We need a driverless pallet stacker for warehouses with narrow aisles, where a person now walks behind a stacker all shift. Plan on 400 a year. It has to pick up 1,400 kg with the load centre 600 mm from the fork heel, and set it down with the fork top anywhere up to 1,600 mm. A full lift with that load should take no more than 20 s. Empty, it should do at least 1.1 m/s on level concrete. Reckon on 15 pallets an hour and six hours between charges, on 24 V, because that's what the sites' chargers are.

The pallets are 1,200 x 1,000, entered along the 1,200. Their openings are 100 mm high from the floor, have no boards across the bottom, and take the usual pair of forks at 680 over the outsides. The floor under the lowest shelf is free. The truck may be 1,150 wide and 1,900 long at most, must pass under 2,050 with the forks down, and must turn within a radius of 1,300. Some of it goes onto mezzanines, so keep the empty truck under 800 kg. It works among people, so ISO 3691-4 applies. Customers won't put tape or reflectors in the building.

Aim for a build cost of 19,000 euros, and no more than 30,000 for all the tooling together. We're a steel fabricator: we cut, fold, weld and turn. We have no press dies, and no machine that can take a whole frame once it's welded. Anything we can't make well, buy.

# The design

**1,400 kg on a truck of under 800**

The mass limit settles the layout. A counterbalanced truck carries the load ahead of its front axle, say 750 mm out. With its own centre 1,000 mm behind that axle it needs 1,400 x 750 / 1,000 = 1,050 kg just to balance. So legs must run under the load.

Legs outside the pallet need about 110 mm a side for roller, plates and clearance, or 1,220 overall, and the limit is 1,150. The legs therefore lie inside the forks. Each fork is a channel, 170 wide and 60 deep, that drops over a leg 144 wide. Lowered, its top is at 90, which suits the 100 mm openings.

The rocking pivot of the load rollers is at y 1,110, measured from the bumper's nose. The load centre is at 1,125, and the drive wheel at 180. The rollers then take 1,400 x 945 / 930 = 1,423 kg of payload. With the truck's own share I count 8 kN a leg. That is 815 kg, too much for one 750 kg roller, so each leg has two on a rocking tandem.

**A mast that folds below 2,050**

The carriage's upper guide roller sits 440 above the fork top. In a single-stage mast its rails would have to reach 1,600 + 440 + 38 = 2,078, over the limit. I use two stages: the inner one rises 755, and chains double this to 1,510.

One central cylinder would stand where the carriage's cable loop hangs. Two cylinders go outside the rails instead, at x ±371, and push a crossbar. With carriage and inner mast estimated at 101 and 82 kg, they need 2 x 14.73 + 0.80 = 30.3 kN. Two 35 mm bores give 1,924 mm², hence 157 bar; the relief valve is set to 195. From the collar round each barrel to the raised crossbar is 1,089 mm, where a 25 mm rod buckles at 33 kN against its 15.

A 2.2 kW pump at 80 % moves that load at 58 mm/s, so the forks rise at 116 mm/s and the full lift takes 13 s. Each leaf chain carries 7.4 kN of its 48.9.

**Where the steel works hardest**

The chains pull at y 426, so the payload's moment on the carriage is 13.7 kN x 0.699 m = 9.6 kNm. Over two pairs of rollers 410 apart that is 11.7 kN each, 12 with the carriage. The rails are rolled channel 100 x 40 with 12 mm walls, and see about 110 MPa.

In each leg two bars of 25 x 60 and a 10 mm floor plate give 37,700 mm³. At 678 mm from the roller pivot, 8 kN makes 144 MPa. The bars run unbroken to the bulkhead, so no butt joint lies at that point.

A 6 mm fork channel is too weak alone at the heel. A tongue of the carriage upright and a sole of 70 x 15 make an I-beam with it: 4.1 kNm / 44,500 mm³ = 92 MPa. The weakest section is at the window over the load rollers. With the load spread evenly it sees 1.45 kNm / 10,300 mm³ = 140 MPa. All of this is S355.

**One wheel that drives and steers**

Turning within 1,300 takes at least 73 degrees of steering. I give it ±90, so that the truck can pivot about the middle of its load rollers. The bumper's corner then sweeps 1,167.

The traction motor stands upright on its gearbox, and the whole unit turns in a slewing bearing. Rolling 2,106 kg at 2 % takes 413 N. The drive gives 160 Nm / 0.115 m = 1,390 N lasting. At 2,900 rpm, 26.8:1 and a 230 mm wheel it runs at 1.3 m/s.

Turning on the spot with the whole empty truck on that wheel would take about 0.7 x 6.9 kN x 75 mm / √8 = 128 Nm. The servo gives 200 through 184:1. Its pinion then feels 1.85 kN, and the reducer is rated for 1.9 across its shaft.

**A body 525 mm deep**

A battery behind the drive would add its 190 mm, and the bumper's corner would then sweep 1,346, over the limit of 1,300. It goes above the drive. Lithium iron phosphate weighs 52 kg there, where lead would be some 150. Drivers, contactor, pump and controllers hang on the bulkhead.

**Seeing and stopping**

With no markers allowed, the truck navigates by a camera that looks up from a head on a column, above its own covers. Two safety scanners guard the front corners, with a rubber edge below. A third scanner looks back along the legs, and each fork tip has a sensor.

None of these sees an obstacle that hangs at head height. A 3D sensor in the head's left front does, over the truck's full width from 0.8 m ahead. From 1.3 m/s the truck stops in 1.2 m at 0.7 m/s², after 0.4 m in the 0.3 s allowed for reacting. At that speed it therefore brakes for anything within 2 m. The distance shrinks with the speed, or the rack across a narrow aisle would keep the truck from turning: from 0.3 m/s it stops in 0.15 m. A beacon 80 deep would stand 40 ahead of the bumper, so a flat one of 36 is fitted, which stays 4 behind the bumper's nose.

Fingers need 25 mm where mast parts pass. With the crossbar just above the outer rails, the sheaves would pass the deck by 11, and the raised carriage would stop 12 under the crossbar. The inner rails therefore run on 201 above the outer ones. Lowered, the sheaves and their guards stay 26 above the deck; raised, they stay 35 above the carriage. The crossbar passes the head by 35, and the fork roots pass the rails by 28.

Each sheave's guard is a folded strip, welded between the hangers. It closes the room between the chain's two runs to within 3 mm, and so keeps fingers from where the chain runs in. Over the sheave the chain stays 26 under the crossbar.

**Made here, or bought**

At 400 a year and 30,000 euros of tooling, castings and injection moulds are out: one mould for a cover a metre tall would take the whole sum several times over. The structure is laser-cut plate, sawn bar and channel, welded. Cover, deck and screen housing are vacuum-formed ABS with 3 degrees of draft. Formed shells vary and grow with heat, so the screws of cover and deck pass through steel sleeves in wide holes.

We can't machine a welded frame, so precision is added afterwards. The slewing bearing's seat is in a 20 mm plate that is screwed on, where no weld can pull it. Shims set each side roller to the rails, and fill the gap between skirt and frame.

Gearbox, motors, brake, cylinders, power pack, rollers, sensors and battery are bought. Ring gear, steering pinion and formed shells need machines we lack, and must be ordered out.

**Leads that move**

The motor's phases stand in free arches, and the brake and encoder leads hang in loops, so that they follow ±90 degrees. Two cables reach the carriage in an energy chain of 70 mm radius between the rails. Oil runs in steel pipe, since nothing it joins moves.

**Building it and getting back in**

The frame is welded and coated first, then gets tandems and castors. The drive is stacked on the bench and slides in from the front onto two pins, where four screws hold it. Cylinders enter from behind. The carriage rolls into the inner mast, which is lowered into the outer. Chains, electrics and harness follow, then skirt, deck and head. The red cover goes on last, and comes off forward on its own for service.

**Check against the brief**

- 1,400 kg at 600 mm: static strength met by calculation for the sections worked out above, 144 MPa at most against a yield of 345. Weld fatigue isn't shown and has to be worked out, first where the rail foot ends on the leg. Fork sag, estimated at 8 mm, the rails' flanges under the rollers, and stability with the load raised are to be tested.
- 1,600 mm lift: met empty, 90 + 2 x 755. Laden, the forks sag below it, so the stroke must grow. In 20 s: 13 s calculated, to be tested.
- 1.1 m/s empty: met, 1.3.
- 15 pallets an hour: not shown. It allows 240 s each; the buyer has to give the distances.
- Six hours: met by calculation only while the battery is new, to be tested. 4.3 kWh allows 720 W. I count 240 for electronics, 190 for lifting and about 255 for driving, which leaves only 5 %. Ageing takes more than that, so the battery must be larger.
- 24 V: met. Whether the sites' chargers suit lithium iron phosphate has to be asked.
- Pallets: met, fork top at 90 and 680 over the forks.
- Width: met, 1,008 of 1,150. Length: met, 1,675 of 1,900 from bumper to fork tips. Height: met, 1,857 of 2,050 over the aerial. Turning radius: met, 1,167 of 1,300.
- Mass: met, about 706 kg of 800.
- ISO 3691-4: not met until the rear detector and the second head sensor named below are added, then to be tested. The sheaves clear deck and carriage by 26 or more, and the head looks ahead for overhanging obstacles.
- Navigation without markers: to be tested.
- Build cost and tooling: not costed. Both must be, against 19,000 and 30,000 euros. Cut and welded steel, formed covers and bought drive units serve them.

Weak spots that stay open:

- The lowered carriage hides the rear scanner's view. Below a fork top of 300 it is muted, and the truck creeps forks first at 0.3 m/s. The tip sensors don't span its width, so a detector that does must be added.
- Inverter and pump could draw 350 A together through a 250 A fuse, so driving while lifting is held to creep speed, which the controls must enforce.
- A raised load stands high on a track of 510. It also travels at 0.3 m/s, and needs its tilt angle worked out, then a tilt test.
- The head's sensor brakes the truck through the computer, not through the safety controller, and nearer than 0.8 m it misses the truck's right edge. A second sensor must close that gap. People are found by the scanners below. That it stops the truck in time is to be tested.

design.py (build123d, millimetres) builds the pieces and their assembly, and ends with product, the parts list, where each made piece names the folder of its shop programs. Its other words: bodies: what moves as one, the first standing still; joins: how the copies of a body hold; joints: a tree, each at 0 in the pose drawn; stops: copies that meet at the end of a range; couples: gears, screws, belts and cables; rolls: how it runs on the floor; springs: their two ends; cables: drawn only; order: each copy with the way it comes from, and how far; show: about six seconds of the product at work; along: threaded on before the wire is fixed; carries: the load of its use; yearly: how many are made in a year; spec: the ratings, loads, sizes and flows of such a product; drives: what moves each axis; tools: tool points with their payload. Part 1 of 5:

FILE: design.py
"""Slim driverless pallet stacker, 1,400 kg to 1,600 mm. x to the right, y from the bumper's nose to the forks, z up."""

import math
from functools import cache

from build123d import *


# ---- Red cover, deck and screen housing: vacuum-formed ABS
DRAFT = 3  # on the flanks, so that the shells leave their tools
BOW_R, BOW_ANGLE, CREASE_X, CREASE_R, FACET_ANGLE, CORNER_R = 2800, 4, 215, 200, 9, 55
COVER_WALL, COVER_FRONT, COVER_HALF, COVER_BOTTOM, COVER_TOP, COVER_GAP = 3.3, 46, 397, 260, 1296, 2
SHOULDER_LOW, SHOULDER_HIGH, BAND_FRONT, BAND_HALF, BLEND_R = 1128, 1185, 68, 383, 16
COVER_EDGE = [(190, COVER_BOTTOM), (190, 970), (212, 1138), (322, 1156)]  # rear edge (y, z), up to the wing's end
WING_END, COVER_NOOK = COVER_EDGE[-1][0], 30
RECESS_DEEP, RECESS_BOTTOM, RECESS_HALVES, RECESS_R, RECESS_SLOPE, RECESS_BLENDS = 14, 442, (198, 244), 70, 1.4, (6, 10)
COVER_SCREW_X, COVER_SCREW_Z, WING_SCREW_Y = 245, 1254, (220, 295)
COVER_HOLES = (10, 12)  # in the cover's front and the deck, and in the wings: the shells float round their sleeves by 1 and 2
COVER_RUN_ON, COVER_END_DRAFT = 40, 5  # the forming tool runs on past the upper and lower trim lines, and is drafted there
DECK_WALL, DECK_FRONT, DECK_LOW, DECK_TILT, DECK_RIM, DECK_DEEP, DECK_GAP = 3, 62, 1268, 6, 30, 258, 2.5
DECK_TOP, DECK_RUN_FRONT, DECK_RUN_SIDE, DECK_BLENDS = 1344, 1.5, 2.3, (10, 20, 7)  # run: inward for each mm of rise
DECK_POSTS = [(s * 270, y) for s in (-1, 1) for y in (185, 280)]
STOP_Y, STOP_IN = 245, 33
HOUSING_WALL, HOUSING_HALVES, HOUSING_H, HOUSING_DEEP, HOUSING_LEAN, HOUSING_R, HOUSING_EDGE_R = 3, (186, 174), 332, 104, 6, 30, 14
SCREEN_V, SCREEN_RECESS, SCREEN_SUNK = 195, (305, 235), 2
SCREEN_BEZEL, SCREEN_BEZEL_R, SCREEN_VIEW, SCREEN_GLASS, SCREEN_BODY = (294, 224), 12, (246, 185), (254, 193), (266, 208)  # round a 12.1 inch 4:3 panel of 261 x 204
SCREEN_STUDS = [(i * 141, j * 70) for i in (-1, 1) for j in (-1, 1)]
BUTTON_V, BUTTON_PITCH, BUTTON_POCKET, BUTTON_SUNK, POCKET_SLOPE = 44, 56, (42, 46), 1.5, 25
SLEEVE_D, SLEEVE_HOLE, SLEEVE_PROUD = 8, 8.5, 0.1  # steel sleeves take the screws' force off the plastic and let it grow
GASKET_T, GASKET_GAP = 1.5, 1.35  # free and fitted
PANEL_THREAD, PANEL_HOLE = 22, 22.5  # M22 x 1.5 panel devices to IEC 60947-5-1
HOUSING_SCREW_V, HOUSING_SCREW_IN, HOUSING_BACK_T, SOCKET_V, SOCKET_IN, SIDE_BUTTON_V = (150, 260), 20, 3, 92, 45, 46
SOCKET_FLANGE, SOCKET_FLANGE_T, SOCKET_HOLES = 48, 3, 38
COLUMN_W, COLUMN_D, COLUMN_WALL, COLUMN_FRONT, COLUMN_FOOT = 120, 50, 5, 252, 1140
CLEAR = {3: 3.4, 4: 4.5, 5: 5.5, 6: 6.6, 8: 9, 10: 11, 12: 13.5, 16: 17.5}  # ISO 273
CLINCH = {5: (6.4, 8.7, 2)}  # self-clinching nuts: hole, body, height
WASHERS = {5: (5.3, 20, 1.2), 6: (6.4, 18, 1.6)}  # large washers, each on the end of a sleeve: bore, outside, thickness
HEAVY_WASHERS = {6: (6.4, 17, 3), 8: (8.4, 21, 4)}  # DIN 7349, which bridge the skirt's wide holes
PITCH = {3: 0.5, 4: 0.7, 5: 0.8, 6: 1, 8: 1.25, 10: 1.5, 12: 1.75, 16: 2, 22: 1.5}

# ---- Chassis
SIDE_X, SIDE_T, SIDE_REAR, SIDE_BOTTOM, SIDE_TOP, SEAM = 396, 8, 388, 30, 1152, 3
WALL_Y, WALL_T, WALL_TOP, WALL_UPPER_X = 302, 10, 1277, 380  # the bulkhead
WALL_REAR = WALL_Y + WALL_T
GROUND, LEG_H, BLOCK_W, FOOT_L, BLOCK_H = 16, 60, 90, 120, 40  # solid blocks tie the bars of each leg to each other and to its rail
SILL_W, SILL_H, SILL_WALL = 100, 50, 8  # hollow section to EN 10210
LEG_TOP, SILL_TOP = GROUND + LEG_H, GROUND + (LEG_H + SILL_H) / 2
DRIVE_PLATE_X, DRIVE_PLATE_Z, DRIVE_PLATE_T, DRIVE_PLATE_HOLE, DRIVE_PLATE_GAP, SLEW_SUNK = 215, 298, 20, 196, 0.5, 2
SLEW_TOP = DRIVE_PLATE_Z + SLEW_SUNK
CHEEK_X, CHEEK_T, CHEEK_BOTTOM, CHEEK_SCREW_SPAN, CHEEK_PIN_SPAN, BRACE_Z, BRACE_T = 154, 20, 105, 180, 130, 280, 12
DOWEL_D, DOWEL_HOLE, DOWEL_SUNK = 8, 8.3, 12  # spring pins that place the drive and clock its parts
CASTOR_X, CASTOR_Y, CASTOR_H, CASTOR_D, CASTOR_TRAIL, CASTOR_HOLES, CASTOR_PLATE_T = 275, 185, 180, 125, 40, (104, 80), 15
SHELF_Z, SHELF_T, SHELF_FRONT, SHELF_WINDOW = 760, 6, 96, (363, 212, 48, 130)
TOP_T, TOP_TAB = 4, 40
VENT_Y, VENT_Z, VENT, VENT_T, VENT_SLOT, VENT_PITCH, FAN, FAN_T, FAN_HOLES = 256, 1040, 88, 2, (60, 5), 9, 80, 25, 71.5
LUG_Y, LUG_Z, LUG_W, LUG_T = 238, (283, 640, 1100), 14, 20
LUG_SLOT, LUG_SLEEVE = (12, 16), (5.3, 7, SIDE_T + 0.3)  # the sleeves slide in the side plates' slots, 2.5 across and 4.5 up or down, as the cover grows or the frame strays
CHARGE_Y, CHARGE_Z, CHARGE_BLOCK, CHARGE_BAR, CHARGE_PITCH, CHARGE_LEAD_Y = 277, 476, (144, 100, 30), (120, 22, 6), 48, 260
CHARGE_PLATE, CHARGE_PLATE_SCREWS, CHARGE_SCREW_SPAN, CHARGE_SUNK, BLANKS, BLANKS_BELOW = (144, 156, 6), (98, 134), 108, 10, (-45, -21, 21, 45), 113
ISOLATOR_Y, ISOLATOR_Z, ISOLATOR_BODY, ISOLATOR_CUP, ISOLATOR_HOLES = 250, 690, (70, 52), 50, 56
HOLSTER_Y, HOLSTER_Z, HOLSTER_W, HOLSTER_T, HOLSTER_OUT, HOLSTER_LEAN = 318, 858, 112, 3, 74, 10

# ---- Skirt, bumper and scanners
SKIRT_T, SKIRT_Z, SKIRT_FRONT, SKIRT_R, SKIRT_SCREW_Y, SKIRT_SCREW_Z = 5, (40, 254), 48, 11, 344, (123, 209)
SKIRT_GAP, SKIRT_SHIM, SKIRT_HOLES = 3, (56, 126), (12, 10)  # shims of 0 to 6 fill the gap to each side plate as welded; wide holes for the side and front screws
SKIRT_X = SIDE_X + SIDE_T + SKIRT_GAP + SKIRT_T
SKIRT_HALF = [(210, SKIRT_FRONT, SKIRT_R), (358, 71, SKIRT_R), (SKIRT_X, 160, SKIRT_R), (SKIRT_X, SIDE_REAR)]
WIDTH, EDGE_DEEP, EDGE_H, EDGE_Z, EDGE_RAIL = 1008, 30, 44, 52, (40, 4)
BUMPER_HALF = [(205, 0, 400), (WIDTH / 2, 26, 120), (WIDTH / 2, SIDE_REAR)]
SCANNER, SCANNER_OUT, SCANNER_Z, SCANNER_BODY_H, SCANNER_HOOD_H, GUARD_Z = 60, 52, 82, 58, 46, (130, 216)
HOLDER_T, HOLDER_H, HOLDER_DEEP, HOLDER_PLAY, SCANNER_SCREW_SPAN = 3, 42, 58, 1.5, 20

# ---- Legs and load rollers
FORK_X, LEG_GAP, LEG_T, LEG_FLOOR_T, LEG_END, PIVOT_Y = 255, 94, 25, 10, 1530, 1110
ROLLER_D, ROLLER_W, ROLLER_SPAN, LINK_T, LINK_H, LINK_PLAY, STOP_H, STOP_LOW = 80, 70, 112, 10, 42, 1, 6, 66
PIN_D, BUSH_D, AXLE_END_D, ROCK = 20, 23, 16, 5  # bush to ISO 3547
LOCK_D, LOCK_L, LOCK_PLAY, PIN_SUNK = 6, 40, 0.3, 1

# ---- Mast and carriage
FORK_LOW, FORK_HIGH, FORK_TOP = 90, 1600, 450
STROKE, MAST_UP = (FORK_HIGH - FORK_LOW) / 2, (FORK_TOP - FORK_LOW) / 2
FORK_W, FORK_H, FORK_L, FORK_T, FORK_R, HEEL_Y = 170, 60, 1150, 6, 10, 525
FORK_ROOT, WEB_ROOT, WEB_TAB = 458, 440, 32
FORK_TIP = HEEL_Y + FORK_L
FORK_NOSE, NOSE_TAPER, NOSE_HALF, NOSE_H, NOSE_SLOPE = 160, 115, 38, 40, (15, 90)  # the slope is measured along the taper
ROLLER_WINDOW = (ROLLER_W + 6, ROLLER_SPAN + ROLLER_D)  # under the lowered forks the load rollers rock up into it
PAD_Y, PAD_W, PAD_L, PAD_T = 490, 16, 40, FORK_LOW - FORK_T - LEG_TOP  # the lowered forks rest on these, however the chains stretch
TONGUE_ROOT, TONGUE_END, TONGUE_H, SOLE_Y, SOLE_W, SOLE_T, SOLE_TAPER, FORK_CHEEK_T = 410, 1000, 37, (435, 930), 70, 15, 200, 10  # fork, tongue and sole make an I-beam at the heel
CONDUIT_D, CONDUIT_WALL, CONDUIT_X, CONDUIT_Y = 8, 2, FORK_X - 42, (465, 1510)  # between the load rollers and the leg's bar
RAIL_Y, RAIL_W, RAIL_H, RAIL_WALL, RAIL_GAP = 380, 100, 40, 12, 2
UPRIGHT_T, UPRIGHT_LOW, BACK_T, BACK_H, CARRIAGE_H, CARRIAGE_TOP_Y = 15, -18, 12, 300, 490, 472
INNER_X = FORK_X + UPRIGHT_T / 2 + RAIL_GAP + RAIL_H  # backs of the inner and outer rails
OUTER_X = INNER_X + RAIL_GAP + RAIL_H
FINGER_GAP, INNER_LOW, OUTER_TOP = 26, 80, 1305  # the inner stage is measured lowered; a finger needs 25 (ISO 13854)
CROSSBAR_L, CROSSBAR_W, CROSSBAR_T, TIE_T, TIE_H = 800, 80, 40, 12, 80
MAST_ROLLER_Z, CARRIAGE_ROLLER_Z, GUIDE_D, GUIDE_W, GUIDE_BORE = (120, 530), (30, 440), 75.6, 24, 40  # 12 kN a roller at rated load, 710 MPa on the track
STUB_D, STUB_SHOULDER, STUB_FLOOR, STUB_BORE, KNOCK_OUT = 40, 2.5, 1, 32, 5
SIDE_ROLLER, SIDE_PLAY, SHIM = (24, 16), 0.3, (22, 30, 2)  # shims of 0 to 4 set each side roller to the rails as welded
RAM_X, RAM_Z, RAM_D, RAM_BORE, ROD_D, RAM_BASE, PISTON_L, GLAND_L, PORT_Z = 371, 340, 45, 35, 25, 45, 60, 50, 32
COLLAR_T, COLLAR_OUT, COLLAR_SLOT = 20, 410, RAM_D + 1
CHAIN_X, CHAIN_D, CHAIN_R, SHEAVE_D, SHEAVE_W = 190, 16, 46, 100, 38
SHEAVE_GUARD = (3, 42, 56)  # thickness, and how far its upper and lower edges lie below the sheave's axis
SHEAVE_Z = DECK_TOP + FINGER_GAP + SHEAVE_GUARD[2]  # lowered, the guards stay above the deck
INNER_TOP = SHEAVE_Z + CHAIN_R + CHAIN_D / 2 + FINGER_GAP  # the chain runs free under the crossbar
SHEAVE_BEARING, SHEAVE_PLAY, HANGER_T = (25, 62, 25.4), 2, 15
PIN_SHIM, PIN_SHIMS = (25, 35, 2), 2  # shims of 0 to 7 under the circlip take up the hangers' width as welded
SHEAVE_SEAT = (SHEAVE_W - SHEAVE_BEARING[2]) / 2
ANCHOR_BAR, ANCHOR_BAR_L, ANCHOR_BAR_Z, ANCHOR_D, ANCHOR_L, ANCHOR_HEAD = 40, 490, 1005, 16, 100, (28, 40)
CHAIN_PLATE_Z, CHAIN_PLATE_T, CHAIN_PLATE_Y = 150, 20, 400
LOOP_X, LOOP_Y, LOOP_Z, LOOP_LOW, LOOP_R, LOOP_D, LOOP_END, LOOP_HOLES, LOOP_LANE = 10, 382, 1040, 225, 70, 20, (56, 40), 42, 4  # energy chain for two cables to the carriage
FLAP_T, FLAP_HALF, FLAP_PIVOT, FLAP_SWING, FLAP_WEB_Y, FLAP_SPRING, FLAP_SWITCH = 3, 92, (492, 122), 15, 455, (-40, 70), (472, 30)  # it signals the pallet 25 before the heel
FLAP_OUTER = FLAP_HALF + 1 + FLAP_T

# ---- Drive and steering
STEER_Y, WHEEL_D, WHEEL_W, WHEEL_BOLTS = 180, 230, 75, 80
SLEW = (100, 171, 240, 28)  # bore, parting of the rings, outside, width
SLEW_SEAT = SLEW[2] + 0.03  # H7
SLEW_INNER_PCD, SLEW_OUTER_PCD, MOTOR_PCD, MOTOR_PILOT, BRAKE_PCD = 124, 218, 172, 80, 112
GEARBOX_TOP, GEAR_Z, GEAR_W, HUB_D, HUB_SPIGOT, HUB_SUNK = SLEW_TOP - SLEW[3], 332, 22, 192, 148, 16
MODULE, RING_TEETH, PINION_TEETH, ANGLE_TEETH, BACKLASH, PINION_W, REDUCTION = 2.5, 92, 20, 18, 0.25, 26, 40
PINION_X, ANGLE_X, MOTOR_Z = MODULE * (RING_TEETH + PINION_TEETH) / 2, MODULE * (RING_TEETH + ANGLE_TEETH) / 2, GEAR_Z + GEAR_W
LAY_X, INPUT_R, CROWN_R, BEVEL_R = 64, 14, 75, 10
MOTOR_D, MOTOR_H, MOTOR_FLANGE, MOTOR_SHAFT, BRAKE_D, BRAKE_H = 140, 230, 14, 19, 128, 48
BRIDGE_Z, BRIDGE_T, BRIDGE_POSTS, STOP_PIN_R = 362, 10, [(150, -55), (150, 55), (195, 0)], 101
ANGLE_POSTS, ANGLE_TOP, CLOCK_PIN = [(-ANGLE_X, -45), (-ANGLE_X, 45)], BRIDGE_Z + 55, (-SLEW_INNER_PCD / 2, 0)
REDUCER_D, REDUCER_L, SERVO_SHAFT, SERVO_PILOT, SERVO_PCD = 90, 120, 22, 68, 80  # the teeth push with 1.85 kN, 3 kN at the peak, at the middle of its shaft
KEY, PINION_WASHER = 6, (8.4, 30, 1.5)  # key to DIN 6885
PACK_X, PACK_Y, PACK_Z, BATTERY, BATTERY_Y = 280, 225, 532, (600, 190, 290), 195
PIPE_D, PIPE_Z, PIPE_CLIP_X, PIPE_CLIP_R, PIPE_CLIP_EYE = 8, 400, (-200, 60), 6, 14
PHASE_D, PHASE_CLAMP_Z, PHASE_ARCH_Z, PHASE_POST, CLAMP_T, STUD_PITCH = 9, 590, 660, 130, 18, 28
PHASE_WAYS = tuple(((k - 0.5) * STUD_PITCH, PHASE_D) for k in range(3))  # the ways through a clamp block: distance from its screw, diameter
CROSS_X, CROSS_Z, CROSS_WAYS = 86, 460, ((-31, 11), (-15, 11), (13, 8), (24, 5))  # all that crosses the bay is clamped to the bulkhead, below the motor's terminal box
SIGNAL_AT, SIGNAL_T, SIGNAL_WAYS = (165, 185), 15, ((-19, 5), (-10, 5), (10, 5))  # the brake's and the encoder's leads hang from the shelf, on the side that the phases never reach
SIGNAL_BOW = 80  # their loops bow forward by this much, and so have slack at full lock
SEAT_HOLE = 7.1  # for the self-clinching stand-offs that seat the flap's spring
PLATE_WAY, FLOOR_WAY_Y, FORK_WAY, FORK_WAY_Y, FLAP_WAY_X, MAST_CABLE = 20, 278, 16, 460, -140, 7  # cable ways through the drive plate and the chain plate
PANEL_X, PANEL_Z, PANEL_SIZE = -255, 587, (260, 336, 8)
BOARD_PLUGS = [(-40, -34), (-14, -34), (4, -34), (22, -34), (40, -34), (-22, 34), (24, 34)]  # J1 to J7
BOARD_X, BOARD_Z, BOARD, BOARD_HOLES, BOARD_POST = -290, 1175, (120, 90, 1.6), (110, 80), 10

# ---- Head
HEAD_Z, HEAD_H, HEAD_T, HEAD_REAR = 1712, 103, 3, 305
HEAD_HALF = [(72, 40, 60), (172, 80, 33), (172, HEAD_REAR)]
BEACON_Z, BEACON_D, BEACON_L, LAMP_Y, LAMP_Z, SPOT_Y, AERIAL_Y, CAMERA_Y = 1760, 88, 36, 166, 1780, 105, 237, 160  # the beacon stays behind the bumper's nose
BEACON_EARS, BEACON_EAR_T = [(-46, -30), (46, -30)], 3
LEAD_HOLE_Z, LEAD_HOLE_X = 1415, 22  # where the leads pass from the column into the screen housing


# ---- Drawing aids
X, Y, Z = Vector(1, 0, 0), Vector(0, 1, 0), Vector(0, 0, 1)
ON_BASE = (Align.CENTER, Align.CENTER, Align.MIN)
SIDES = (-1, 1)


def tan(degrees):
    return math.tan(math.radians(degrees))


def polar(r, degrees):
    return r * math.cos(math.radians(degrees)), r * math.sin(math.radians(degrees))


def grid(w, h, x=0, y=0):
    return [(x + i * w / 2, y + j * h / 2) for i in SIDES for j in (SIDES if h else (0,))]


def at(x, y, z, up=Z, along=None):
    """A place whose z axis points along up and whose x axis along the second direction."""
    return Location(Plane((x, y, z), x_dir=along or (Y if abs(Vector(up).X) > 0.99 else X), z_dir=up))


def axis_of(place):
    return Plane(place).z_dir


def path(points, closed=False):
    """A line through (x, y) or (x, y, radius) corners."""
    spots, runs = [Vector(p[0], p[1]) for p in points], []
    for k, (p, spot) in enumerate(zip(points, spots)):
        if len(p) < 3 or not p[2]:
            runs.append((spot, None, spot))
            continue
        a, b = (spots[k - 1] - spot).normalized(), (spots[(k + 1) % len(spots)] - spot).normalized()
        half = math.radians(a.get_angle(b)) / 2
        reach = p[2] / math.tan(half)
        runs.append((spot + a * reach, spot + (a + b).normalized() * (p[2] / math.sin(half) - p[2]), spot + b * reach))
    edges = []
    for k, (start, middle, end) in enumerate(runs):
        if middle is not None:
            edges.append(Edge.make_three_point_arc(start, middle, end))
        following = runs[(k + 1) % len(runs)][0]
        if (closed or k + 1 < len(runs)) and (following - end).length > 1e-6:
            edges.append(Edge.make_line(end, following))
    return Wire(edges)


def outline(points):
    face = Face(path(points, closed=True))
    return face if face.normal_at().Z > 0 else -face


def inset(points, by, closed=False):
    """The corners of a line that runs at a distance to the left of the given one."""
    spots, out, n = [Vector(p[0], p[1]) for p in points], [], len(points)
    for k, p in enumerate(points):
        ways = [(spots[(i + 1) % n] - spots[i]).normalized() for i in (k - 1, k) if closed or 0 <= i < n - 1]
        a, b = Z.cross(ways[0]), Z.cross(ways[-1])
        spot = spots[k] + (a + b) * (by / (1 + a.dot(b)))
        out.append((spot.X, spot.Y, p[2] - math.copysign(1, a.cross(b).Z) * by) if len(p) > 2 else (spot.X, spot.Y))
    return out


def both_sides(right):
    """The corners of the right half, from the middle outward, with their mirror image before them."""
    return [(-p[0], *p[1:]) for p in right[::-1] if p[0]] + list(right)


def strip(points, t):
    """The edge-on section of a strip that is bent to the left along its outer corners."""
    return outline(points + inset(points, t)[::-1])


def drill(places, d, depth=20):
    """Holes along the z axes of the places, as far to both sides."""
    with Locations(*places):
        Cylinder(d / 2, 2 * depth, mode=Mode.SUBTRACT)


# ---- Covers
def nose_plan(front, half, rear, corner=CORNER_R):
    """The body in plan: a bowed middle, a facet to each side, round corners and drafted flanks."""
    tip = front - BOW_R * (1 / math.cos(math.radians(BOW_ANGLE)) - 1)
    crease = tip + CREASE_X * tan(BOW_ANGLE)
    shoulder = crease + (half - CREASE_X) * tan(FACET_ANGLE)
    return both_sides([(0, tip, BOW_R), (CREASE_X, crease, CREASE_R), (half, shoulder, corner), (half + (rear - shoulder) * tan(DRAFT), rear)])


def on_line(a, b, x=None, y=None):
    """The point of a line in plan at that x or y, with the line's direction."""
    a, way = Vector(a[0], a[1]), (Vector(b[0], b[1]) - Vector(a[0], a[1])).normalized()
    return a + way * ((x - a.X) / way.X if y is None else (y - a.Y) / way.Y), way


def upright(spot, way, z, side):
    """A place on an upright wall of the right side, or its mirror image, with its z axis pointing outward."""
    return at(side * spot.X, spot.Y, z, up=(side * way.Y, -way.X, 0), along=Z)


BAND = nose_plan(BAND_FRONT, BAND_HALF, WING_END)
COVER_SCREWS = [upright(*on_line(*BAND[4:6], x=COVER_SCREW_X), COVER_SCREW_Z, s) for s in SIDES]
COVER_SCREWS += [upright(*on_line(*BAND[5:7], y=y), COVER_SCREW_Z, s) for s in SIDES for y in WING_SCREW_Y]


@cache
def cover_form(wall=0):
    """The cover as a solid that runs on past its trim lines; with wall, the room inside it."""
    low, high, rear = COVER_BOTTOM - COVER_RUN_ON, COVER_TOP + COVER_RUN_ON, WING_END + 20 + wall
    lower, band = inset(nose_plan(COVER_FRONT, COVER_HALF, rear), wall), inset(nose_plan(BAND_FRONT, BAND_HALF, rear), wall)
    lower, band = ([(p[0], rear) if k in (0, 6) else p for k, p in enumerate(plan)] for plan in (lower, band))
    drop = wall * tan(10)
    with BuildPart() as floor:
        extrude(Pos(0, 0, low) * outline(inset(nose_plan(COVER_FRONT + RECESS_DEEP, COVER_HALF, rear), wall)), amount=high - low)
    with BuildPart() as recess:
        rim = [(-RECESS_HALVES[0], RECESS_BOTTOM, RECESS_R), (RECESS_HALVES[0], RECESS_BOTTOM, RECESS_R), (RECESS_HALVES[1], SHOULDER_HIGH + 40), (-RECESS_HALVES[1], SHOULDER_HIGH + 40)]
        wider = wall * math.hypot(1, RECESS_SLOPE)
        loft([Plane.XZ.offset(-COVER_FRONT - deep) * outline(inset(rim, deep * RECESS_SLOPE - wider, True)) for deep in (-2, 2 * RECESS_DEEP + 6)], ruled=True)
        add(floor.part, mode=Mode.SUBTRACT)
    with BuildPart() as form:
        loft([Pos(0, 0, z) * outline(plan) for z, plan in ((low, lower), (SHOULDER_LOW - drop, lower), (SHOULDER_HIGH - drop, band), (high, band))], ruled=True)
        for z, r in ((SHOULDER_LOW, BLEND_R - wall), (SHOULDER_HIGH, BLEND_R + wall)):
            fillet([e for e in form.edges() if all(abs(v.Z - z + drop) < 0.01 for v in e.vertices()) and e.center().Y < rear - 1], r)
        add(recess.part, mode=Mode.SUBTRACT)
        for deep, r in ((RECESS_DEEP, RECESS_BLENDS[0] + wall), (0, RECESS_BLENDS[1] - wall)):
            fillet(form.edges().sort_by_distance((0, COVER_FRONT + deep + wall, RECESS_BOTTOM + deep * RECESS_SLOPE))[0], r)
    return form.part


@cache
def make_front_cover():
    with BuildPart() as cover:
        add(cover_form())
        add(cover_form(COVER_WALL), mode=Mode.SUBTRACT)
        side_view = [(0, COVER_BOTTOM), *COVER_EDGE[:2], (*COVER_EDGE[2], COVER_NOOK), COVER_EDGE[3], (WING_END, COVER_TOP), (0, COVER_TOP)]
        extrude(Plane.YZ * outline(side_view), amount=2 * COVER_HALF, both=True, mode=Mode.INTERSECT)
        split(bisect_by=Plane(DECK_PLACE).offset(-COVER_GAP), keep=Keep.BOTTOM)  # it slides out forward under the deck's rim
        for seats, d in zip((COVER_SCREWS[:2], COVER_SCREWS[2:]), COVER_HOLES):
            drill(seats, d, 8)
    return cover.part


DECK_PLACE = Pos(0, DECK_FRONT, DECK_LOW) * Rot(DECK_TILT, 0, 0)  # its rim rises toward the mast
ON_DECK = DECK_PLACE.inverse()


def deck_plan(rise):
    """The deck's outline at a height above its lower edge; it runs on past the rear wall."""
    lean, up = min(rise, DECK_RIM) * tan(DRAFT), max(rise - DECK_RIM, 0)
    return nose_plan(lean + up * DECK_RUN_FRONT, BAND_HALF + DECK_GAP + DECK_WALL - lean - up * DECK_RUN_SIDE, DECK_DEEP + 20, CORNER_R + 4 - up / 2)


def stop_place(side):
    """The seat of a stop button on the deck's sloping flank."""
    low, way = on_line(*deck_plan(DECK_RIM)[5:7], y=STOP_Y - DECK_FRONT)
    high, _ = on_line(*deck_plan(DECK_RIM + 10)[5:7], y=STOP_Y - DECK_FRONT)
    slope = (high + Z * 10 - low).normalized()
    spot, normal = low + Z * DECK_RIM + slope * STOP_IN, way.cross(slope).normalized()
    return at(side * spot.X, spot.Y, spot.Z, up=(side * normal.X, normal.Y, normal.Z), along=(side * way.X, way.Y, 0))


@cache
def deck_form(wall=0, below=0):
    """The deck as a solid; with wall, the room inside it, which runs on below the rim."""
    drop = wall * tan(math.degrees(math.atan(DECK_RUN_SIDE)) / 2)
    with BuildPart() as form:
        loft([Pos(0, 0, rise - drop * (rise > 0)) * outline(inset(deck_plan(rise), wall, True)) for rise in (-below, DECK_RIM, DECK_RIM + 58)], ruled=True)
        for face in (ON_DECK * Pos(0, 0, DECK_TOP), Pos(0, DECK_DEEP) * Rot(DRAFT - 90, 0, 0)):
            split(bisect_by=Plane(face).offset(-wall), keep=Keep.BOTTOM)
        for rise, r in zip((DECK_RIM, DECK_TOP - DECK_LOW), DECK_BLENDS):
            fillet(form.edges().sort_by_distance((0, (rise - DECK_RIM) * DECK_RUN_FRONT, rise))[0], r - wall)
        fillet(form.faces().sort_by(Axis.Y)[-1].edges().sort_by(Axis.Z)[1:], DECK_BLENDS[2] - wall)
    return form.part


@cache
def make_deck():
    with BuildPart() as deck:
        add(deck_form())
        add(deck_form(DECK_WALL, 5), mode=Mode.SUBTRACT)
        with BuildSketch(Plane(ON_DECK * Pos(0, COLUMN_FRONT + COLUMN_D / 2, DECK_TOP))):
            RectangleRounded(COLUMN_W + 3, COLUMN_D + 3, 5)
        extrude(amount=-2 * DECK_WALL, mode=Mode.SUBTRACT)
        drill([ON_DECK * Pos(x, y, DECK_TOP) for x, y in DECK_POSTS], COVER_HOLES[0], 8)
        drill([stop_place(s) for s in SIDES], PANEL_HOLE, 8)
    return deck.part


HOUSING_PLACE = at(0, COLUMN_FRONT - 0.5, DECK_TOP + 1, up=-Y)
HOUSING_RIM = [(-HOUSING_HALVES[0], 0, HOUSING_R), (HOUSING_HALVES[0], 0, HOUSING_R), (HOUSING_HALVES[1], HOUSING_H, HOUSING_R), (-HOUSING_HALVES[1], HOUSING_H, HOUSING_R)]
FACE = Pos(0, 0, HOUSING_DEEP) * Rot(-HOUSING_LEAN, 0, 0)  # the housing's leaning front
SCREEN_SEAT = FACE * Pos(0, SCREEN_V, -SCREEN_SUNK)
BUTTON_SEATS = [FACE * Pos(k * BUTTON_PITCH, BUTTON_V, -BUTTON_SUNK) for k in range(-2, 3)]


def housing_side(side, v, deep):
    """A place on the housing's flank, v above its foot and deep in front of its rim."""
    spot, way = on_line(*HOUSING_RIM[1:3], y=v)
    out = way.cross(Z)
    spot, normal = spot - out * (deep * tan(DRAFT)) + Z * deep, (out + Z * tan(DRAFT)).normalized()
    return at(side * spot.X, spot.Y, spot.Z, up=(side * normal.X, normal.Y, normal.Z), along=(side * way.X, way.Y, 0))


HOUSING_SCREWS = [housing_side(s, v, HOUSING_SCREW_IN) for s in SIDES for v in HOUSING_SCREW_V]
SOCKET_SEATS = [housing_side(s, SOCKET_V, SOCKET_IN) for s in SIDES]
SIDE_BUTTON_SEATS = [housing_side(s, SIDE_BUTTON_V, SOCKET_IN) for s in SIDES]


@cache
def housing_form(wall=0, behind=0):
    """The screen housing as a solid; with wall, the room inside it, which runs on behind the rim."""
    with BuildPart() as form:
        loft([Pos(0, 0, deep) * outline(inset(HOUSING_RIM, deep * tan(DRAFT) + wall / math.cos(math.radians(DRAFT)), True)) for deep in (-behind, HOUSING_DEEP + 5)], ruled=True)
        split(bisect_by=Plane(FACE).offset(-wall), keep=Keep.BOTTOM)
        fillet(form.faces().sort_by(Axis.Z)[-1].edges(), HOUSING_EDGE_R - wall)
        pockets = [(SCREEN_SEAT, SCREEN_RECESS, SCREEN_SUNK, (16, 16))]
        pockets += [(seat * Pos(0, (BUTTON_POCKET[1] - BUTTON_POCKET[0]) / 2), BUTTON_POCKET, BUTTON_SUNK, (20, 10)) for seat in BUTTON_SEATS]
        for seat, (w, h), sunk, (low_r, high_r) in pockets:
            rim = [(-w / 2, -h / 2, low_r), (w / 2, -h / 2, low_r), (w / 2, h / 2, high_r), (-w / 2, h / 2, high_r)]
            loft([seat * Pos(0, 0, z - wall) * outline(inset(rim, (sunk - z) / tan(POCKET_SLOPE) - wall * tan(POCKET_SLOPE / 2), True)) for z in (0, sunk + 1)], ruled=True, mode=Mode.SUBTRACT)
    return form.part


@cache
def make_screen_housing():
    with BuildPart() as housing:
        add(housing_form())
        add(housing_form(HOUSING_WALL, 5), mode=Mode.SUBTRACT)
        with BuildSketch(Plane(SCREEN_SEAT)):
            RectangleRounded(SCREEN_BODY[0] + 2, SCREEN_BODY[1] + 2, 5)
            with Locations(*SCREEN_STUDS):
                Circle(2.5)
        extrude(amount=2 * HOUSING_WALL, both=True, mode=Mode.SUBTRACT)
        drill(BUTTON_SEATS + SOCKET_SEATS + SIDE_BUTTON_SEATS, PANEL_HOLE, 8)
        drill(HOUSING_SCREWS, CLEAR[5], 8)
        drill([seat * Pos(x, y) for seat in SOCKET_SEATS for x, y in grid(SOCKET_HOLES, SOCKET_HOLES)], CLEAR[4], 8)
    return housing.part


# ---- Where things stand
def ring_of(d, count, first=0):
    return [polar(d / 2, first + 360 * k / count) for k in range(count)]


def on(place, points, z=0, flip=False):
    return [place * Pos(x, y, z) * Rot(180 * flip, 0, 0) for x, y in points]


def on_wall(x, z, off=0):
    return at(x, WALL_Y - off, z, up=-Y)


def flipped(side, z, t):
    """A flat piece of the right side, turned over for the left."""
    return Pos(0, 0, z) if side > 0 else Pos(0, 0, z + t) * Rot(0, 180, 0)


HOME, MAST, CARRIAGE, STEER = Pos(0, 0, 0), Pos(0, 0, MAST_UP), Pos(0, 0, FORK_TOP), Pos(0, STEER_Y, 0)
AXLE, PINION = STEER * at(0, 0, WHEEL_D / 2, up=X), STEER * Pos(PINION_X, 0, 0) * Rot(0, 0, 180 / PINION_TEETH)
SERVO, BRAKE = STEER * Pos(PINION_X, 0, BRIDGE_Z + BRIDGE_T), STEER * Pos(0, 0, MOTOR_Z + MOTOR_H)
ANGLE_WHEEL = STEER * Pos(-ANGLE_X, 0, 0) * Rot(0, 0, 180 / ANGLE_TEETH)
CHEEK_SCREWS, CHEEK_PINS = grid(2 * CHEEK_X, CHEEK_SCREW_SPAN), [(-CHEEK_X, s * CHEEK_PIN_SPAN / 2) for s in SIDES]  # from the steering axis
SKIRT, BUMPER, HEAD = both_sides(SKIRT_HALF), both_sides(BUMPER_HALF), both_sides(HEAD_HALF)
FACET = on_line(*SKIRT_HALF[1:3], x=(SKIRT_HALF[1][0] + SKIRT_HALF[2][0]) / 2)
CORNERS = [at(s * FACET[0].X, FACET[0].Y, SCANNER_Z, along=(s * FACET[1].Y, -FACET[1].X, 0)) for s in SIDES]
HOLDERS = [corner * Pos(0, 0, HOLDER_H * (s < 0)) * Rot(180 * (s < 0), 0, 0) for s, corner in zip(SIDES, CORNERS)]  # turned over on the left
SCANNER_HOLES = [at(HOLDER_DEEP - 14, s * (SCANNER / 2 + HOLDER_T), (HOLDER_H + k * SCANNER_SCREW_SPAN) / 2, up=s * Y) for s in SIDES for k in SIDES]
SKIRT_SIDES = [at(s * SKIRT_X, SKIRT_SCREW_Y, z, up=s * X) for s in SIDES for z in SKIRT_SCREW_Z]
SKIRT_FRONTS = [at(s * CHEEK_X, SKIRT_FRONT, z, up=-Y) for s in SIDES for z in SKIRT_SCREW_Z]
LUG_SEATS = [at(s * (SIDE_X + SIDE_T), LUG_Y, z, up=s * X) for s in SIDES for z in LUG_Z]
CASTORS = [Pos(s * CASTOR_X, CASTOR_Y, CASTOR_H) for s in SIDES]
TANDEMS = [at(s * FORK_X, PIVOT_Y, ROLLER_D / 2, up=s * X) for s in SIDES]
ROLLERS = [tandem * Pos(k * ROLLER_SPAN / 2, 0, 0) for tandem in TANDEMS for k in SIDES]
LINKS = [tandem * Pos(0, 0, k * (ROLLER_W / 2 + LINK_PLAY + LINK_T / 2) - LINK_T / 2) for tandem in TANDEMS for k in SIDES]
STUBS = [MAST * at(s * INNER_X, RAIL_Y, z, up=s * X) for s in SIDES for z in MAST_ROLLER_Z]
STUBS += [CARRIAGE * at(s * (FORK_X + UPRIGHT_T / 2), RAIL_Y, z, up=s * X) for s in SIDES for z in CARRIAGE_ROLLER_Z]
SIDE_AXLE = at(0, 0, RAIL_GAP + RAIL_H - RAIL_WALL - SIDE_PLAY - SIDE_ROLLER[0] / 2, up=X)
SHEAVES = [MAST * at(s * (CHAIN_X + SHEAVE_W / 2), RAIL_Y, SHEAVE_Z, up=-s * X, along=-s * Y) for s in SIDES]
KEEPERS = [at(s * (RAM_X + COLLAR_SLOT / 2), RAIL_Y + (COLLAR_SLOT + COLLAR_T) / 2, SIDE_TOP + COLLAR_T / 2, up=s * X) for s in SIDES]
HANGER_Z = (-SHEAVE_PLAY - HANGER_T, SHEAVE_W + SHEAVE_PLAY)
ANCHOR_SEATS = [(Pos(s * CHAIN_X, RAIL_Y - CHAIN_R, ANCHOR_BAR_Z - ANCHOR_BAR / 2), ANCHOR_BAR) for s in SIDES]
ANCHOR_SEATS += [(CARRIAGE * Pos(s * CHAIN_X, RAIL_Y + CHAIN_R, CHAIN_PLATE_Z), CHAIN_PLATE_T) for s in SIDES]
ANCHORS = [seat * Pos(0, 0, ANCHOR_L - 22) for seat, _ in ANCHOR_SEATS]
FLAP_HINGE = Pos(0, *FLAP_PIVOT)
FLAP = CARRIAGE * FLAP_HINGE * Rot(FLAP_SWING, 0, 0) * FLAP_HINGE.inverse()
FLAP_SEATS = [CARRIAGE * at(FLAP_SPRING[0], FLAP_WEB_Y, FLAP_SPRING[1], up=Y), FLAP * at(FLAP_SPRING[0], HEEL_Y, FLAP_SPRING[1], up=-Y)]
SPRING_ENDS = [(seat * Pos(0, 0, FLAP_T + lean)).position for seat, lean in zip(FLAP_SEATS, (1, 1.05))]  # it stands at a slant to both seats, and touches them with its rims
SPRING_L, SPRING_D, SPRING_WIRE = round((SPRING_ENDS[1] - SPRING_ENDS[0]).length, 1), 16, 1.8
SPRING_COILS, SPRING_FREE = 15, SPRING_L + 14  # 35 N, three times what the flap's weight and braking press it in with
TIP_Y, TIP_Z = FORK_TIP - 10, -(FORK_T + NOSE_H) / 2
TIP_SEATS = [CARRIAGE * at(s * FORK_X, TIP_Y, TIP_Z, up=Y) for s in SIDES]
SWITCH_SEAT, SWITCH_L = CARRIAGE * at(-FLAP_OUTER, *FLAP_SWITCH, up=-X), 28  # it looks at the flap's left ear
LOOP_ENDS = [at(LOOP_X + LOOP_R, LOOP_Y - LOOP_D / 2, LOOP_Z, up=Y), CARRIAGE * at(LOOP_X - LOOP_R, LOOP_Y + LOOP_D / 2, CHAIN_PLATE_Z + CHAIN_PLATE_T / 2, up=-Y)]
LOOP_POST = LOOP_Y - LOOP_D / 2 - WALL_REAR
LOOP_POSTS = on(LOOP_ENDS[0], grid(LOOP_HOLES, 0), -LOOP_POST)
CHARGE_SEAT = at(-SIDE_X - SIDE_T, CHARGE_Y, CHARGE_Z, up=-X, along=-Y)
CHARGE = CHARGE_SEAT * Pos(0, 0, CHARGE_PLATE[2])
CHARGE_BARS = on(CHARGE, [(0, s * CHARGE_PITCH / 2) for s in SIDES], CHARGE_BLOCK[2] - 3)
CHARGE_LEADS = [(CHARGE_Y - CHARGE_LEAD_Y, s * CHARGE_PITCH / 2) for s in SIDES]
CHARGE_TERMINALS, TERMINAL_L = on(CHARGE, CHARGE_LEADS, CHARGE_BLOCK[2] - 3, True), 20
HOLSTER = at(-SIDE_X - SIDE_T, HOLSTER_Y, HOLSTER_Z, up=Y, along=-X)
HOLSTER_SEAT = Rot(0, 0, -HOLSTER_LEAN) * at(44, HOLSTER_T, 0, up=Y)
FANS = [at(s * SIDE_X, VENT_Y, VENT_Z, up=-s * X, along=-s * Y) for s in SIDES]
VENTS, ISOLATOR = [fan * Pos(0, 0, -SIDE_T) * Rot(0, 180, 0) for fan in FANS], at(SIDE_X, ISOLATOR_Y, ISOLATOR_Z, up=-X, along=Z)
PIPE_CLIPS = [at(x, WALL_Y, PIPE_Z, up=-Y, along=-Z) for x in PIPE_CLIP_X]
PHASE_CLAMP = on_wall(PANEL_X + STUD_PITCH / 2, PHASE_CLAMP_Z, PANEL_SIZE[2] + PHASE_POST)
CROSS_CLAMPS, SIGNAL_CLAMP = [on_wall(s * CROSS_X, CROSS_Z) * Rot(0, 0, 90) for s in SIDES], at(*SIGNAL_AT, SHELF_Z, up=-Z, along=Y)
STOPS = [DECK_PLACE * stop_place(s) for s in SIDES]
BUTTONS, SOCKETS, SIDE_BUTTONS, HOUSING_HEADS = ([HOUSING_PLACE * seat * Pos(0, 0, GASKET_GAP) for seat in seats] for seats in (BUTTON_SEATS, SOCKET_SEATS, SIDE_BUTTON_SEATS, HOUSING_SCREWS))
BEACON, AERIAL, SPOT = at(0, HEAD_HALF[0][1], BEACON_Z, up=-Y), Pos(0, AERIAL_Y, HEAD_Z + HEAD_H), Pos(0, SPOT_Y, HEAD_Z)
LAMPS = [at(s * HEAD_HALF[1][0], LAMP_Y, LAMP_Z, up=s * X) for s in SIDES]
SOUNDER, LOOKOUT = (upright(*on_line(*HEAD_HALF[:2], x=117), BEACON_Z, s) for s in (1, -1))  # the lookout is the obstacle sensor's seat
BACK_Y, BOARD_PLACE = HEEL_Y - BACK_T, on_wall(BOARD_X, BOARD_Z, BOARD_POST)

FOOT_T, FOOT_W, STUD_H = 4, 16, 12
UNITS = {
    "Traction inverter": (150, 140, 66, [(k * STUD_PITCH, -40) for k in range(-2, 3)] + [(STUD_PITCH / 2, 0), (1.5 * STUD_PITCH, 0)], [(-42, 45), (-14, 45), (42, 45)], [on_wall(PANEL_X, 510, PANEL_SIZE[2])]),
    "Steering driver": (100, 80, 36, [(-36, -20), (-12, -20)], [(12, -20), (36, -20), (-12, 20), (36, 20)], [on_wall(-195, 675, PANEL_SIZE[2])]),
    "Main contactor": (50, 60, 70, [(-15, 18), (-15, -18), (15, 18)], [(14, -18)], [on_wall(175, 660)]),
    "Main fuse": (70, 36, 30, [(22, 0), (-22, 0)], [(0, 0)], [on_wall(170, 722)]),
    "Precharge relay": (50, 36, 30, [], [(u, 0) for u in (-17, 0, 17)], [on_wall(88, 668) * Rot(0, 0, 90)]),
    "Converter": (220, 100, 41, [], [(u, 20) for u in (-90, -60, 60, 90)], [at(90, 160, WALL_TOP, up=-Z)]),
    "Computer": (220, 130, 65, [], [(u, -45) for u in range(-90, 91, 36)], [on_wall(215, 1170)]),
    "Safety controller": (130, 134, 90, [], [(u, v) for v in range(48, -49, -24) for u in range(-52, 53, 26)], [on_wall(-145, 1192)]),
    "Terminal block": (120, 36, 22, [], [(u, 0) for u in range(-48, 49, 24)], [at(-240, 140, WALL_TOP, up=-Z)]),
    "Lamp box": (120, 36, 22, [], [(u, 0) for u in range(-51, 52, 17)], [Pos(100, 216, HEAD_Z + HEAD_T) * Rot(0, 0, 90)]),
    "Carriage switch": (110, 44, 26, [], [(u, 0) for u in (-22, 22, 44)], [CARRIAGE * at(-135, BACK_Y, 250, up=-Y)]),
    "Tip box": (66, 44, 26, [], [(u, 0) for u in (-22, 0, 22)], [CARRIAGE * at(170, BACK_Y, 250, up=-Y)]),
    "Radio": (90, 60, 24, [], [(u, 0) for u in range(-33, 34, 22)] + [(-33, 20)], [Pos(-105, 225, HEAD_Z + HEAD_T) * Rot(0, 0, 90)]),
    "Navigation camera": (70, 50, 40, [], [(-27, 0)], [Pos(0, CAMERA_Y, HEAD_Z + HEAD_T)]),
    "Pallet camera": (120, 56, 45, [], [(-30, 0)], [CARRIAGE * at(40, BACK_Y, 235, up=-Y)]),
    "Height encoder": (70, 70, 60, [], [(22, -20)], [Pos(0, RAIL_Y + 2, SILL_TOP)]),
    "Rear scanner": (76, 60, 30, [], [(29, -20)], [Pos(-122, RAIL_Y, SILL_TOP)]),
}
WIRE_OUTLET, TANK_NECK = (-15, 25), 100
PACK, TANK_SCREWS = Pos(PACK_X, PACK_Y, PACK_Z), [at(*polar(TANK_NECK / 2, a), -38, up=(*polar(1, a), 0), along=Z) for a in (0, 180)]


def feet(name):
    w, h = UNITS[name][:2]
    return grid(w + FOOT_W + 2, h - 14 if h > 60 else 0)


def unit_screws(*names):
    return [screw for name in names for screw in on(UNITS[name][5][0], feet(name), FOOT_T)]


HEAD_FEET = unit_screws("Lamp box", "Radio", "Navigation camera")

# Screws: standard, thread, length, places
SCREWS = {
    "Thread-locked castor screw": ("ISO4762", 8, 20, [p for castor in CASTORS for p in on(castor, grid(*CASTOR_HOLES), -8, True)]),
    "Slewing ring screw": ("ISO4762", 8, 40, on(STEER, ring_of(SLEW_OUTER_PCD, 8, 22.5), DRIVE_PLATE_Z + DRIVE_PLATE_T)),
    "Hub screw": ("ISO4762", 8, 80, on(STEER, ring_of(SLEW_INNER_PCD, 8, 22.5), MOTOR_Z - HUB_SUNK)),
    "Motor screw": ("ISO4762", 8, 50, on(STEER, ring_of(MOTOR_PCD, 4, 45), MOTOR_Z + MOTOR_FLANGE)),
    "Thread-locked wheel screw": ("ISO4762", 10, 25, on(AXLE, ring_of(WHEEL_BOLTS, 5), -26, True)),
    "Brake screw": ("ISO4762", 6, 60, on(BRAKE, ring_of(BRAKE_PCD, 3, 60), BRAKE_H)),
    "Encoder screw": ("ISO4762", 5, 12, on(BRAKE, [(0, -37), (0, 37)], BRAKE_H + FOOT_T)),
    "Reducer screw": ("ISO4762", 6, 20, on(SERVO, ring_of(SERVO_PCD, 4, 45), -BRIDGE_T, True)),
    "Thread-locked pinion screw": ("ISO4762", 8, 16, on(PINION, [(0, 0)], GEAR_Z - 2 - PINION_WASHER[2], True)),
    "Bridge screw": ("ISO4762", 8, 70, on(STEER, BRIDGE_POSTS + ANGLE_POSTS, BRIDGE_Z + BRIDGE_T)),
    "Drive plate screw": ("ISO4762", 10, 40, on(STEER, CHEEK_SCREWS, DRIVE_PLATE_Z + DRIVE_PLATE_T)),
    "Cylinder screw": ("ISO4762", 12, 35, [at(s * RAM_X, RAIL_Y, RAM_Z - COLLAR_T, up=-Z) for s in SIDES]),
    "Keeper screw": ("ISO7380", 8, 30, [keeper * Pos(0, 0, COLLAR_OUT - RAM_X - COLLAR_SLOT / 2) for keeper in KEEPERS]),
    "Rod screw": ("ISO4762", 12, 60, [MAST * Pos(s * RAM_X, RAIL_Y, INNER_TOP + CROSSBAR_T) for s in SIDES]),
    "Anchor bar screw": ("ISO4017", 12, 30, [on_wall(s * (CHAIN_X + k * 40), ANCHOR_BAR_Z) for s in SIDES for k in SIDES]),
    "Power pack screw": ("ISO4762", 8, 16, on(on_wall(PACK_X, PACK_Z), grid(160, 70), 8)),
    "Tank screw": ("ISO4762", 5, 12, [PACK * p for p in TANK_SCREWS]),
    "Battery screw": ("ISO4762", 6, 12, on(Pos(0, BATTERY_Y, SHELF_Z + SHELF_T), grid(BATTERY[0] + 30, 140), 5)),
    "Panel screw": ("ISO4762", 6, 16, on(on_wall(PANEL_X, PANEL_Z), grid(PANEL_SIZE[0] - 24, PANEL_SIZE[1] - 24), PANEL_SIZE[2])),
    "Driver screw": ("ISO4762", 5, 10, unit_screws("Traction inverter", "Steering driver")),
    "Unit screw": ("ISO4762", 5, 12, unit_screws("Main contactor", "Main fuse", "Precharge relay", "Computer", "Safety controller")),
    "Top unit screw": ("ISO4762", 5, 10, unit_screws("Converter", "Terminal block")),
    "Clip screw": ("ISO4762", 6, 12, [clip * Pos(PIPE_CLIP_EYE, 0, 2) for clip in PIPE_CLIPS]),
    "Clamp screw": ("ISO4762", 6, 30, [PHASE_CLAMP * Pos(0, 0, CLAMP_T)]),
    "Cross clamp screw": ("ISO4762", 6, 25, [clamp * Pos(0, 0, CLAMP_T) for clamp in CROSS_CLAMPS]),
    "Signal clamp screw": ("ISO4762", 5, 20, [SIGNAL_CLAMP * Pos(0, 0, SIGNAL_T)]),
    "Loop screw": ("ISO4762", 5, 12, [p for end in LOOP_ENDS for p in on(end, grid(LOOP_HOLES, 0), FOOT_T)]),
    "Isolator screw": ("ISO7380", 5, 16, on(ISOLATOR, grid(ISOLATOR_HOLES, ISOLATOR_HOLES), -SIDE_T, True)),
    "Carriage unit screw": ("ISO4762", 5, 12, unit_screws("Carriage switch", "Tip box", "Pallet camera")),
    "Height encoder screw": ("ISO4762", 5, 12, unit_screws("Height encoder")),
    "Rear scanner screw": ("ISO4762", 5, 12, unit_screws("Rear scanner")),
    "Board screw": ("ISO4762", 3, 6, on(BOARD_PLACE, grid(*BOARD_HOLES), BOARD[2])),
    "Fan screw": ("ISO7380", 4, 20, [p for vent in VENTS for p in on(vent, grid(FAN_HOLES, FAN_HOLES), VENT_T)]),
    "Thread-locked bracket screw": ("ISO4762", 6, 12, on(CARRIAGE * at(0, BACK_Y, 90, up=-Y), grid(250, 60), FLAP_T)),
    "Skirt side screw": ("ISO7380", 8, 25, [p * Pos(0, 0, HEAVY_WASHERS[8][2]) for p in SKIRT_SIDES]),
    "Skirt front screw": ("ISO7380", 6, 16, [p * Pos(0, 0, HEAVY_WASHERS[6][2]) for p in SKIRT_FRONTS]),
    "Scanner screw": ("ISO7380", 5, 8, [holder * hole for holder in HOLDERS for hole in SCANNER_HOLES[2:]]),
    "Charging plate screw": ("ISO7380", 6, 12, on(CHARGE, grid(*CHARGE_PLATE_SCREWS))),
    "Blanking screw": ("ISO7380", 5, 8, on(CHARGE_SEAT, [(u, -BLANKS_BELOW) for u in BLANKS])),
    "Charging block screw": ("ISO4762", 6, 25, on(CHARGE, grid(CHARGE_SCREW_SPAN, 0), CHARGE_BLOCK[2] - CHARGE_SUNK)),
    "Charging bar screw": ("ISO10642", 5, 20, [p for bar in CHARGE_BARS for p in on(bar, grid(84, 0), CHARGE_BAR[2])]),
    "Holster screw": ("ISO7380", 5, 8, [HOLSTER * at(HOLSTER_T, 60, k * 35, up=X) for k in SIDES]),
    "Column screw": ("ISO7380", 8, 25, on(at(0, WALL_REAR, 1205, up=Y), grid(70, 80))),
    "Back plate screw": ("ISO7380", 5, 8, on(HOUSING_PLACE, grid(80, 150, 0, 205), 2.5)),

    "Housing screw": ("ISO7380", 5, 10, HOUSING_HEADS),
    "Socket screw": ("ISO7380", 4, 12, [p for socket in SOCKETS for p in on(socket, grid(SOCKET_HOLES, SOCKET_HOLES), SOCKET_FLANGE_T)]),
    "Lid screw": ("ISO7380", 5, 8, [at(s * HEAD_HALF[1][0], y, HEAD_Z + HEAD_H - 20, up=s * X) for s in SIDES for y in (235, 275)]),
    "Beacon screw": ("ISO7380", 4, 8, on(BEACON, BEACON_EARS, BEACON_EAR_T)),
    "Cover screw": ("ISO7380", 6, 16, [p * Pos(0, 0, SLEEVE_PROUD + WASHERS[6][2]) for p in COVER_SCREWS]),
    "Lug screw": ("ISO7380", 5, 16, [p * Pos(0, 0, LUG_SLEEVE[2] - SIDE_T + WASHERS[5][2]) for p in LUG_SEATS]),
    "Deck screw": ("ISO7380", 6, 12, on(HOME, DECK_POSTS, DECK_TOP + SLEEVE_PROUD + WASHERS[6][2])),
}


def tap(*names, reach=45):
    """Threads for those screws in the piece that is being built."""
    for name in names:
        with Locations(*SCREWS[name][3]):
            Cylinder(SCREWS[name][1] / 2, reach, align=(Align.CENTER, Align.CENTER, Align.MAX), mode=Mode.SUBTRACT)


def clear(*names, reach=25):
    """Clearance holes for those screws."""
    for name in names:
        drill(SCREWS[name][3], CLEAR[SCREWS[name][1]], reach)


def blind_tap(places, d, depth):
    """Threads from the places downward, with the core hole three pitches deeper."""
    with Locations(*places):
        Cylinder(d / 2, depth, align=(Align.CENTER, Align.CENTER, Align.MAX), mode=Mode.SUBTRACT)
        Cylinder((d - PITCH[d]) / 2, depth + 3 * PITCH[d], align=(Align.CENTER, Align.CENTER, Align.MAX), mode=Mode.SUBTRACT)


def tab(corner, outward, toward, t, width, length, neck, angle=90):
    """A flange with an inside radius of one thickness; corner is where its outer faces would meet."""
    plane = Plane(corner, x_dir=outward, z_dir=Vector(outward).cross(toward))
    extrude(plane * strip([(-neck, 0), (0, 0, 2 * t), polar(length, angle)], t), amount=width / 2, both=True)


def spin(profile, mode=Mode.ADD):
    """A body of revolution about z through (radius, z) corners."""
    revolve(Plane.XZ * outline(profile), Axis.Z, mode=mode)


def round_bar(d, z0, z1, x=0, y=0, mode=Mode.ADD):
    with Locations((x, y, z0)):
        Cylinder(d / 2, z1 - z0, align=ON_BASE, mode=mode)


def block(x0, x1, y0, y1, z0, z1, r=0, mode=Mode.ADD):
    extrude(Pos(0, 0, z0) * outline([(x0, y0, r), (x1, y0, r), (x1, y1, r), (x0, y1, r)]), amount=z1 - z0, mode=mode)


@cache
def make_cover_lug():
    flank = inset(nose_plan(COVER_FRONT, COVER_HALF, WING_END), COVER_WALL)[5:7]
    glued = [on_line(*flank, y=y)[0] for y in (140, COVER_EDGE[0][0] - 4)]
    lead_in = [(SIDE_X, LUG_Y + 10), (SIDE_X - 4, LUG_Y + 20, 2), (SIDE_X - LUG_W, LUG_Y + 20, 3)]  # the flanks spring in or out to the frame's width
    with BuildPart() as lug:  # glued in a jig that takes the cover by its rear edge
        extrude(outline([(SIDE_X - LUG_W, glued[0].Y, 3), (glued[0].X, glued[0].Y), (glued[1].X, glued[1].Y), (SIDE_X, glued[1].Y), *lead_in]), amount=LUG_T)
        drill([at(SIDE_X, LUG_Y, LUG_T / 2, up=X)], 6)
    return lug.part


# ---- Chassis
def side_plate(side):
    with BuildPart() as plate:
        front = [(y + SEAM, z - SEAM) for y, z in COVER_EDGE[1:3]]
        with BuildSketch(Plane.YZ.offset(side * (SIDE_X + SIDE_T / 2))):
            add(outline([(front[0][0], SIDE_BOTTOM, 4), (SIDE_REAR, SIDE_BOTTOM, 4), (SIDE_REAR, SIDE_TOP), (WING_END, SIDE_TOP), (*front[1], COVER_NOOK - 2), front[0]]))
            with Locations((VENT_Y, VENT_Z)):
                Circle(FAN / 2 - 2, mode=Mode.SUBTRACT)
            with Locations(*((LUG_Y, z) for z in LUG_Z)):
                SlotOverall(LUG_SLOT[1], LUG_SLOT[0], rotation=90, mode=Mode.SUBTRACT)
        extrude(amount=SIDE_T / 2, both=True)
        tap("Skirt side screw", "Charging plate screw", "Blanking screw", "Holster screw")
        clear("Fan screw", "Isolator screw")
        drill(on(CHARGE_SEAT, CHARGE_LEADS), 16)
        drill([ISOLATOR], ISOLATOR_CUP + 1)
    return plate.part


@cache
def make_left_side_plate():
    return side_plate(-1)


@cache
def make_right_side_plate():
    return side_plate(1)


@cache
def make_vent_cover():
    with BuildPart() as cover:
        with BuildSketch():
            RectangleRounded(VENT, VENT, 5)
            with GridLocations(0, VENT_PITCH, 1, 7):
                SlotOverall(*VENT_SLOT, mode=Mode.SUBTRACT)
        extrude(amount=VENT_T)
        drill(on(HOME, grid(FAN_HOLES, FAN_HOLES)), CLEAR[4])
    return cover.part


MAST_LEADS, SILL_LEAD, FLOOR_LEAD = [(LOOP_X + LOOP_R - off, 1090) for off in (0, 55)], (118, 81), tuple((CORNERS[1] * Pos(-32, 0)).position)[:2]  # cable ways
FLOOR_HOLES = on(HOME, grid(2 * SILL_LEAD[0], 0, 0, FLOOR_WAY_Y), DRIVE_PLATE_Z + DRIVE_PLATE_T)


@cache
def make_bulkhead():
    with BuildPart() as wall:
        with BuildSketch(Plane.XZ.offset(-WALL_Y)):
            add(outline(both_sides([(SIDE_X, SIDE_BOTTOM), (SIDE_X, SHOULDER_LOW - 12), (WALL_UPPER_X, SHOULDER_LOW + 24), (WALL_UPPER_X, WALL_TOP)])))
            with Locations((0, 185)):
                RectangleRounded(200, 200, 30, mode=Mode.SUBTRACT)  # room for the steered wheel
            with Locations(*grid(2 * RAM_X, 0, 0, RAM_Z + PORT_Z)):
                Circle(13, mode=Mode.SUBTRACT)
            with Locations(*MAST_LEADS):
                Circle(8, mode=Mode.SUBTRACT)  # M16 x 1.5 for the glands
            with Locations(*grid(2 * SILL_LEAD[0], 0, 0, SILL_LEAD[1])):
                Circle(6, mode=Mode.SUBTRACT)
        extrude(amount=-WALL_T)
        tap("Power pack screw", "Panel screw", "Unit screw", "Board screw", "Clip screw", "Cross clamp screw")
        drill(LOOP_POSTS, 5)
        clear("Anchor bar screw", "Column screw")
    return wall.part


@cache
def make_sill():
    with BuildPart() as sill:
        with BuildSketch(Plane.YZ), Locations((RAIL_Y, SILL_TOP - SILL_H / 2)):
            RectangleRounded(SILL_W, SILL_H, 2 * SILL_WALL)
            RectangleRounded(SILL_W - 2 * SILL_WALL, SILL_H - 2 * SILL_WALL, SILL_WALL, mode=Mode.SUBTRACT)
        extrude(amount=FORK_X - LEG_GAP / 2 - LEG_T, both=True)
        tap("Height encoder screw", "Rear scanner screw", reach=20)
        drill([Pos(x, RAIL_Y, GROUND) for x in (-100, 100)], 9)  # vents and drains
    return sill.part


@cache
def make_drive_plate():
    with BuildPart() as plate:  # screwed in, so that no weld pulls the bearing's seat
        with BuildSketch(Plane.XY.offset(DRIVE_PLATE_Z)):
            add(outline(both_sides([(150, 58, 100), (DRIVE_PLATE_X, 69, 20), (DRIVE_PLATE_X, WALL_Y - DRIVE_PLATE_GAP, 5)])))
            with Locations((0, STEER_Y)):
                Circle(DRIVE_PLATE_HOLE / 2, mode=Mode.SUBTRACT)
        extrude(amount=DRIVE_PLATE_T)
        round_bar(SLEW_SEAT, DRIVE_PLATE_Z, SLEW_TOP, 0, STEER_Y, mode=Mode.SUBTRACT)  # flat seat and pilot of the slewing ring
        clear("Slewing ring screw", "Drive plate screw")
        tap("Bridge screw", reach=80)
        drill(FLOOR_HOLES, PLATE_WAY, 25)
        drill(on(STEER, CHEEK_PINS, DRIVE_PLATE_Z), DOWEL_HOLE, 25)
    return plate.part
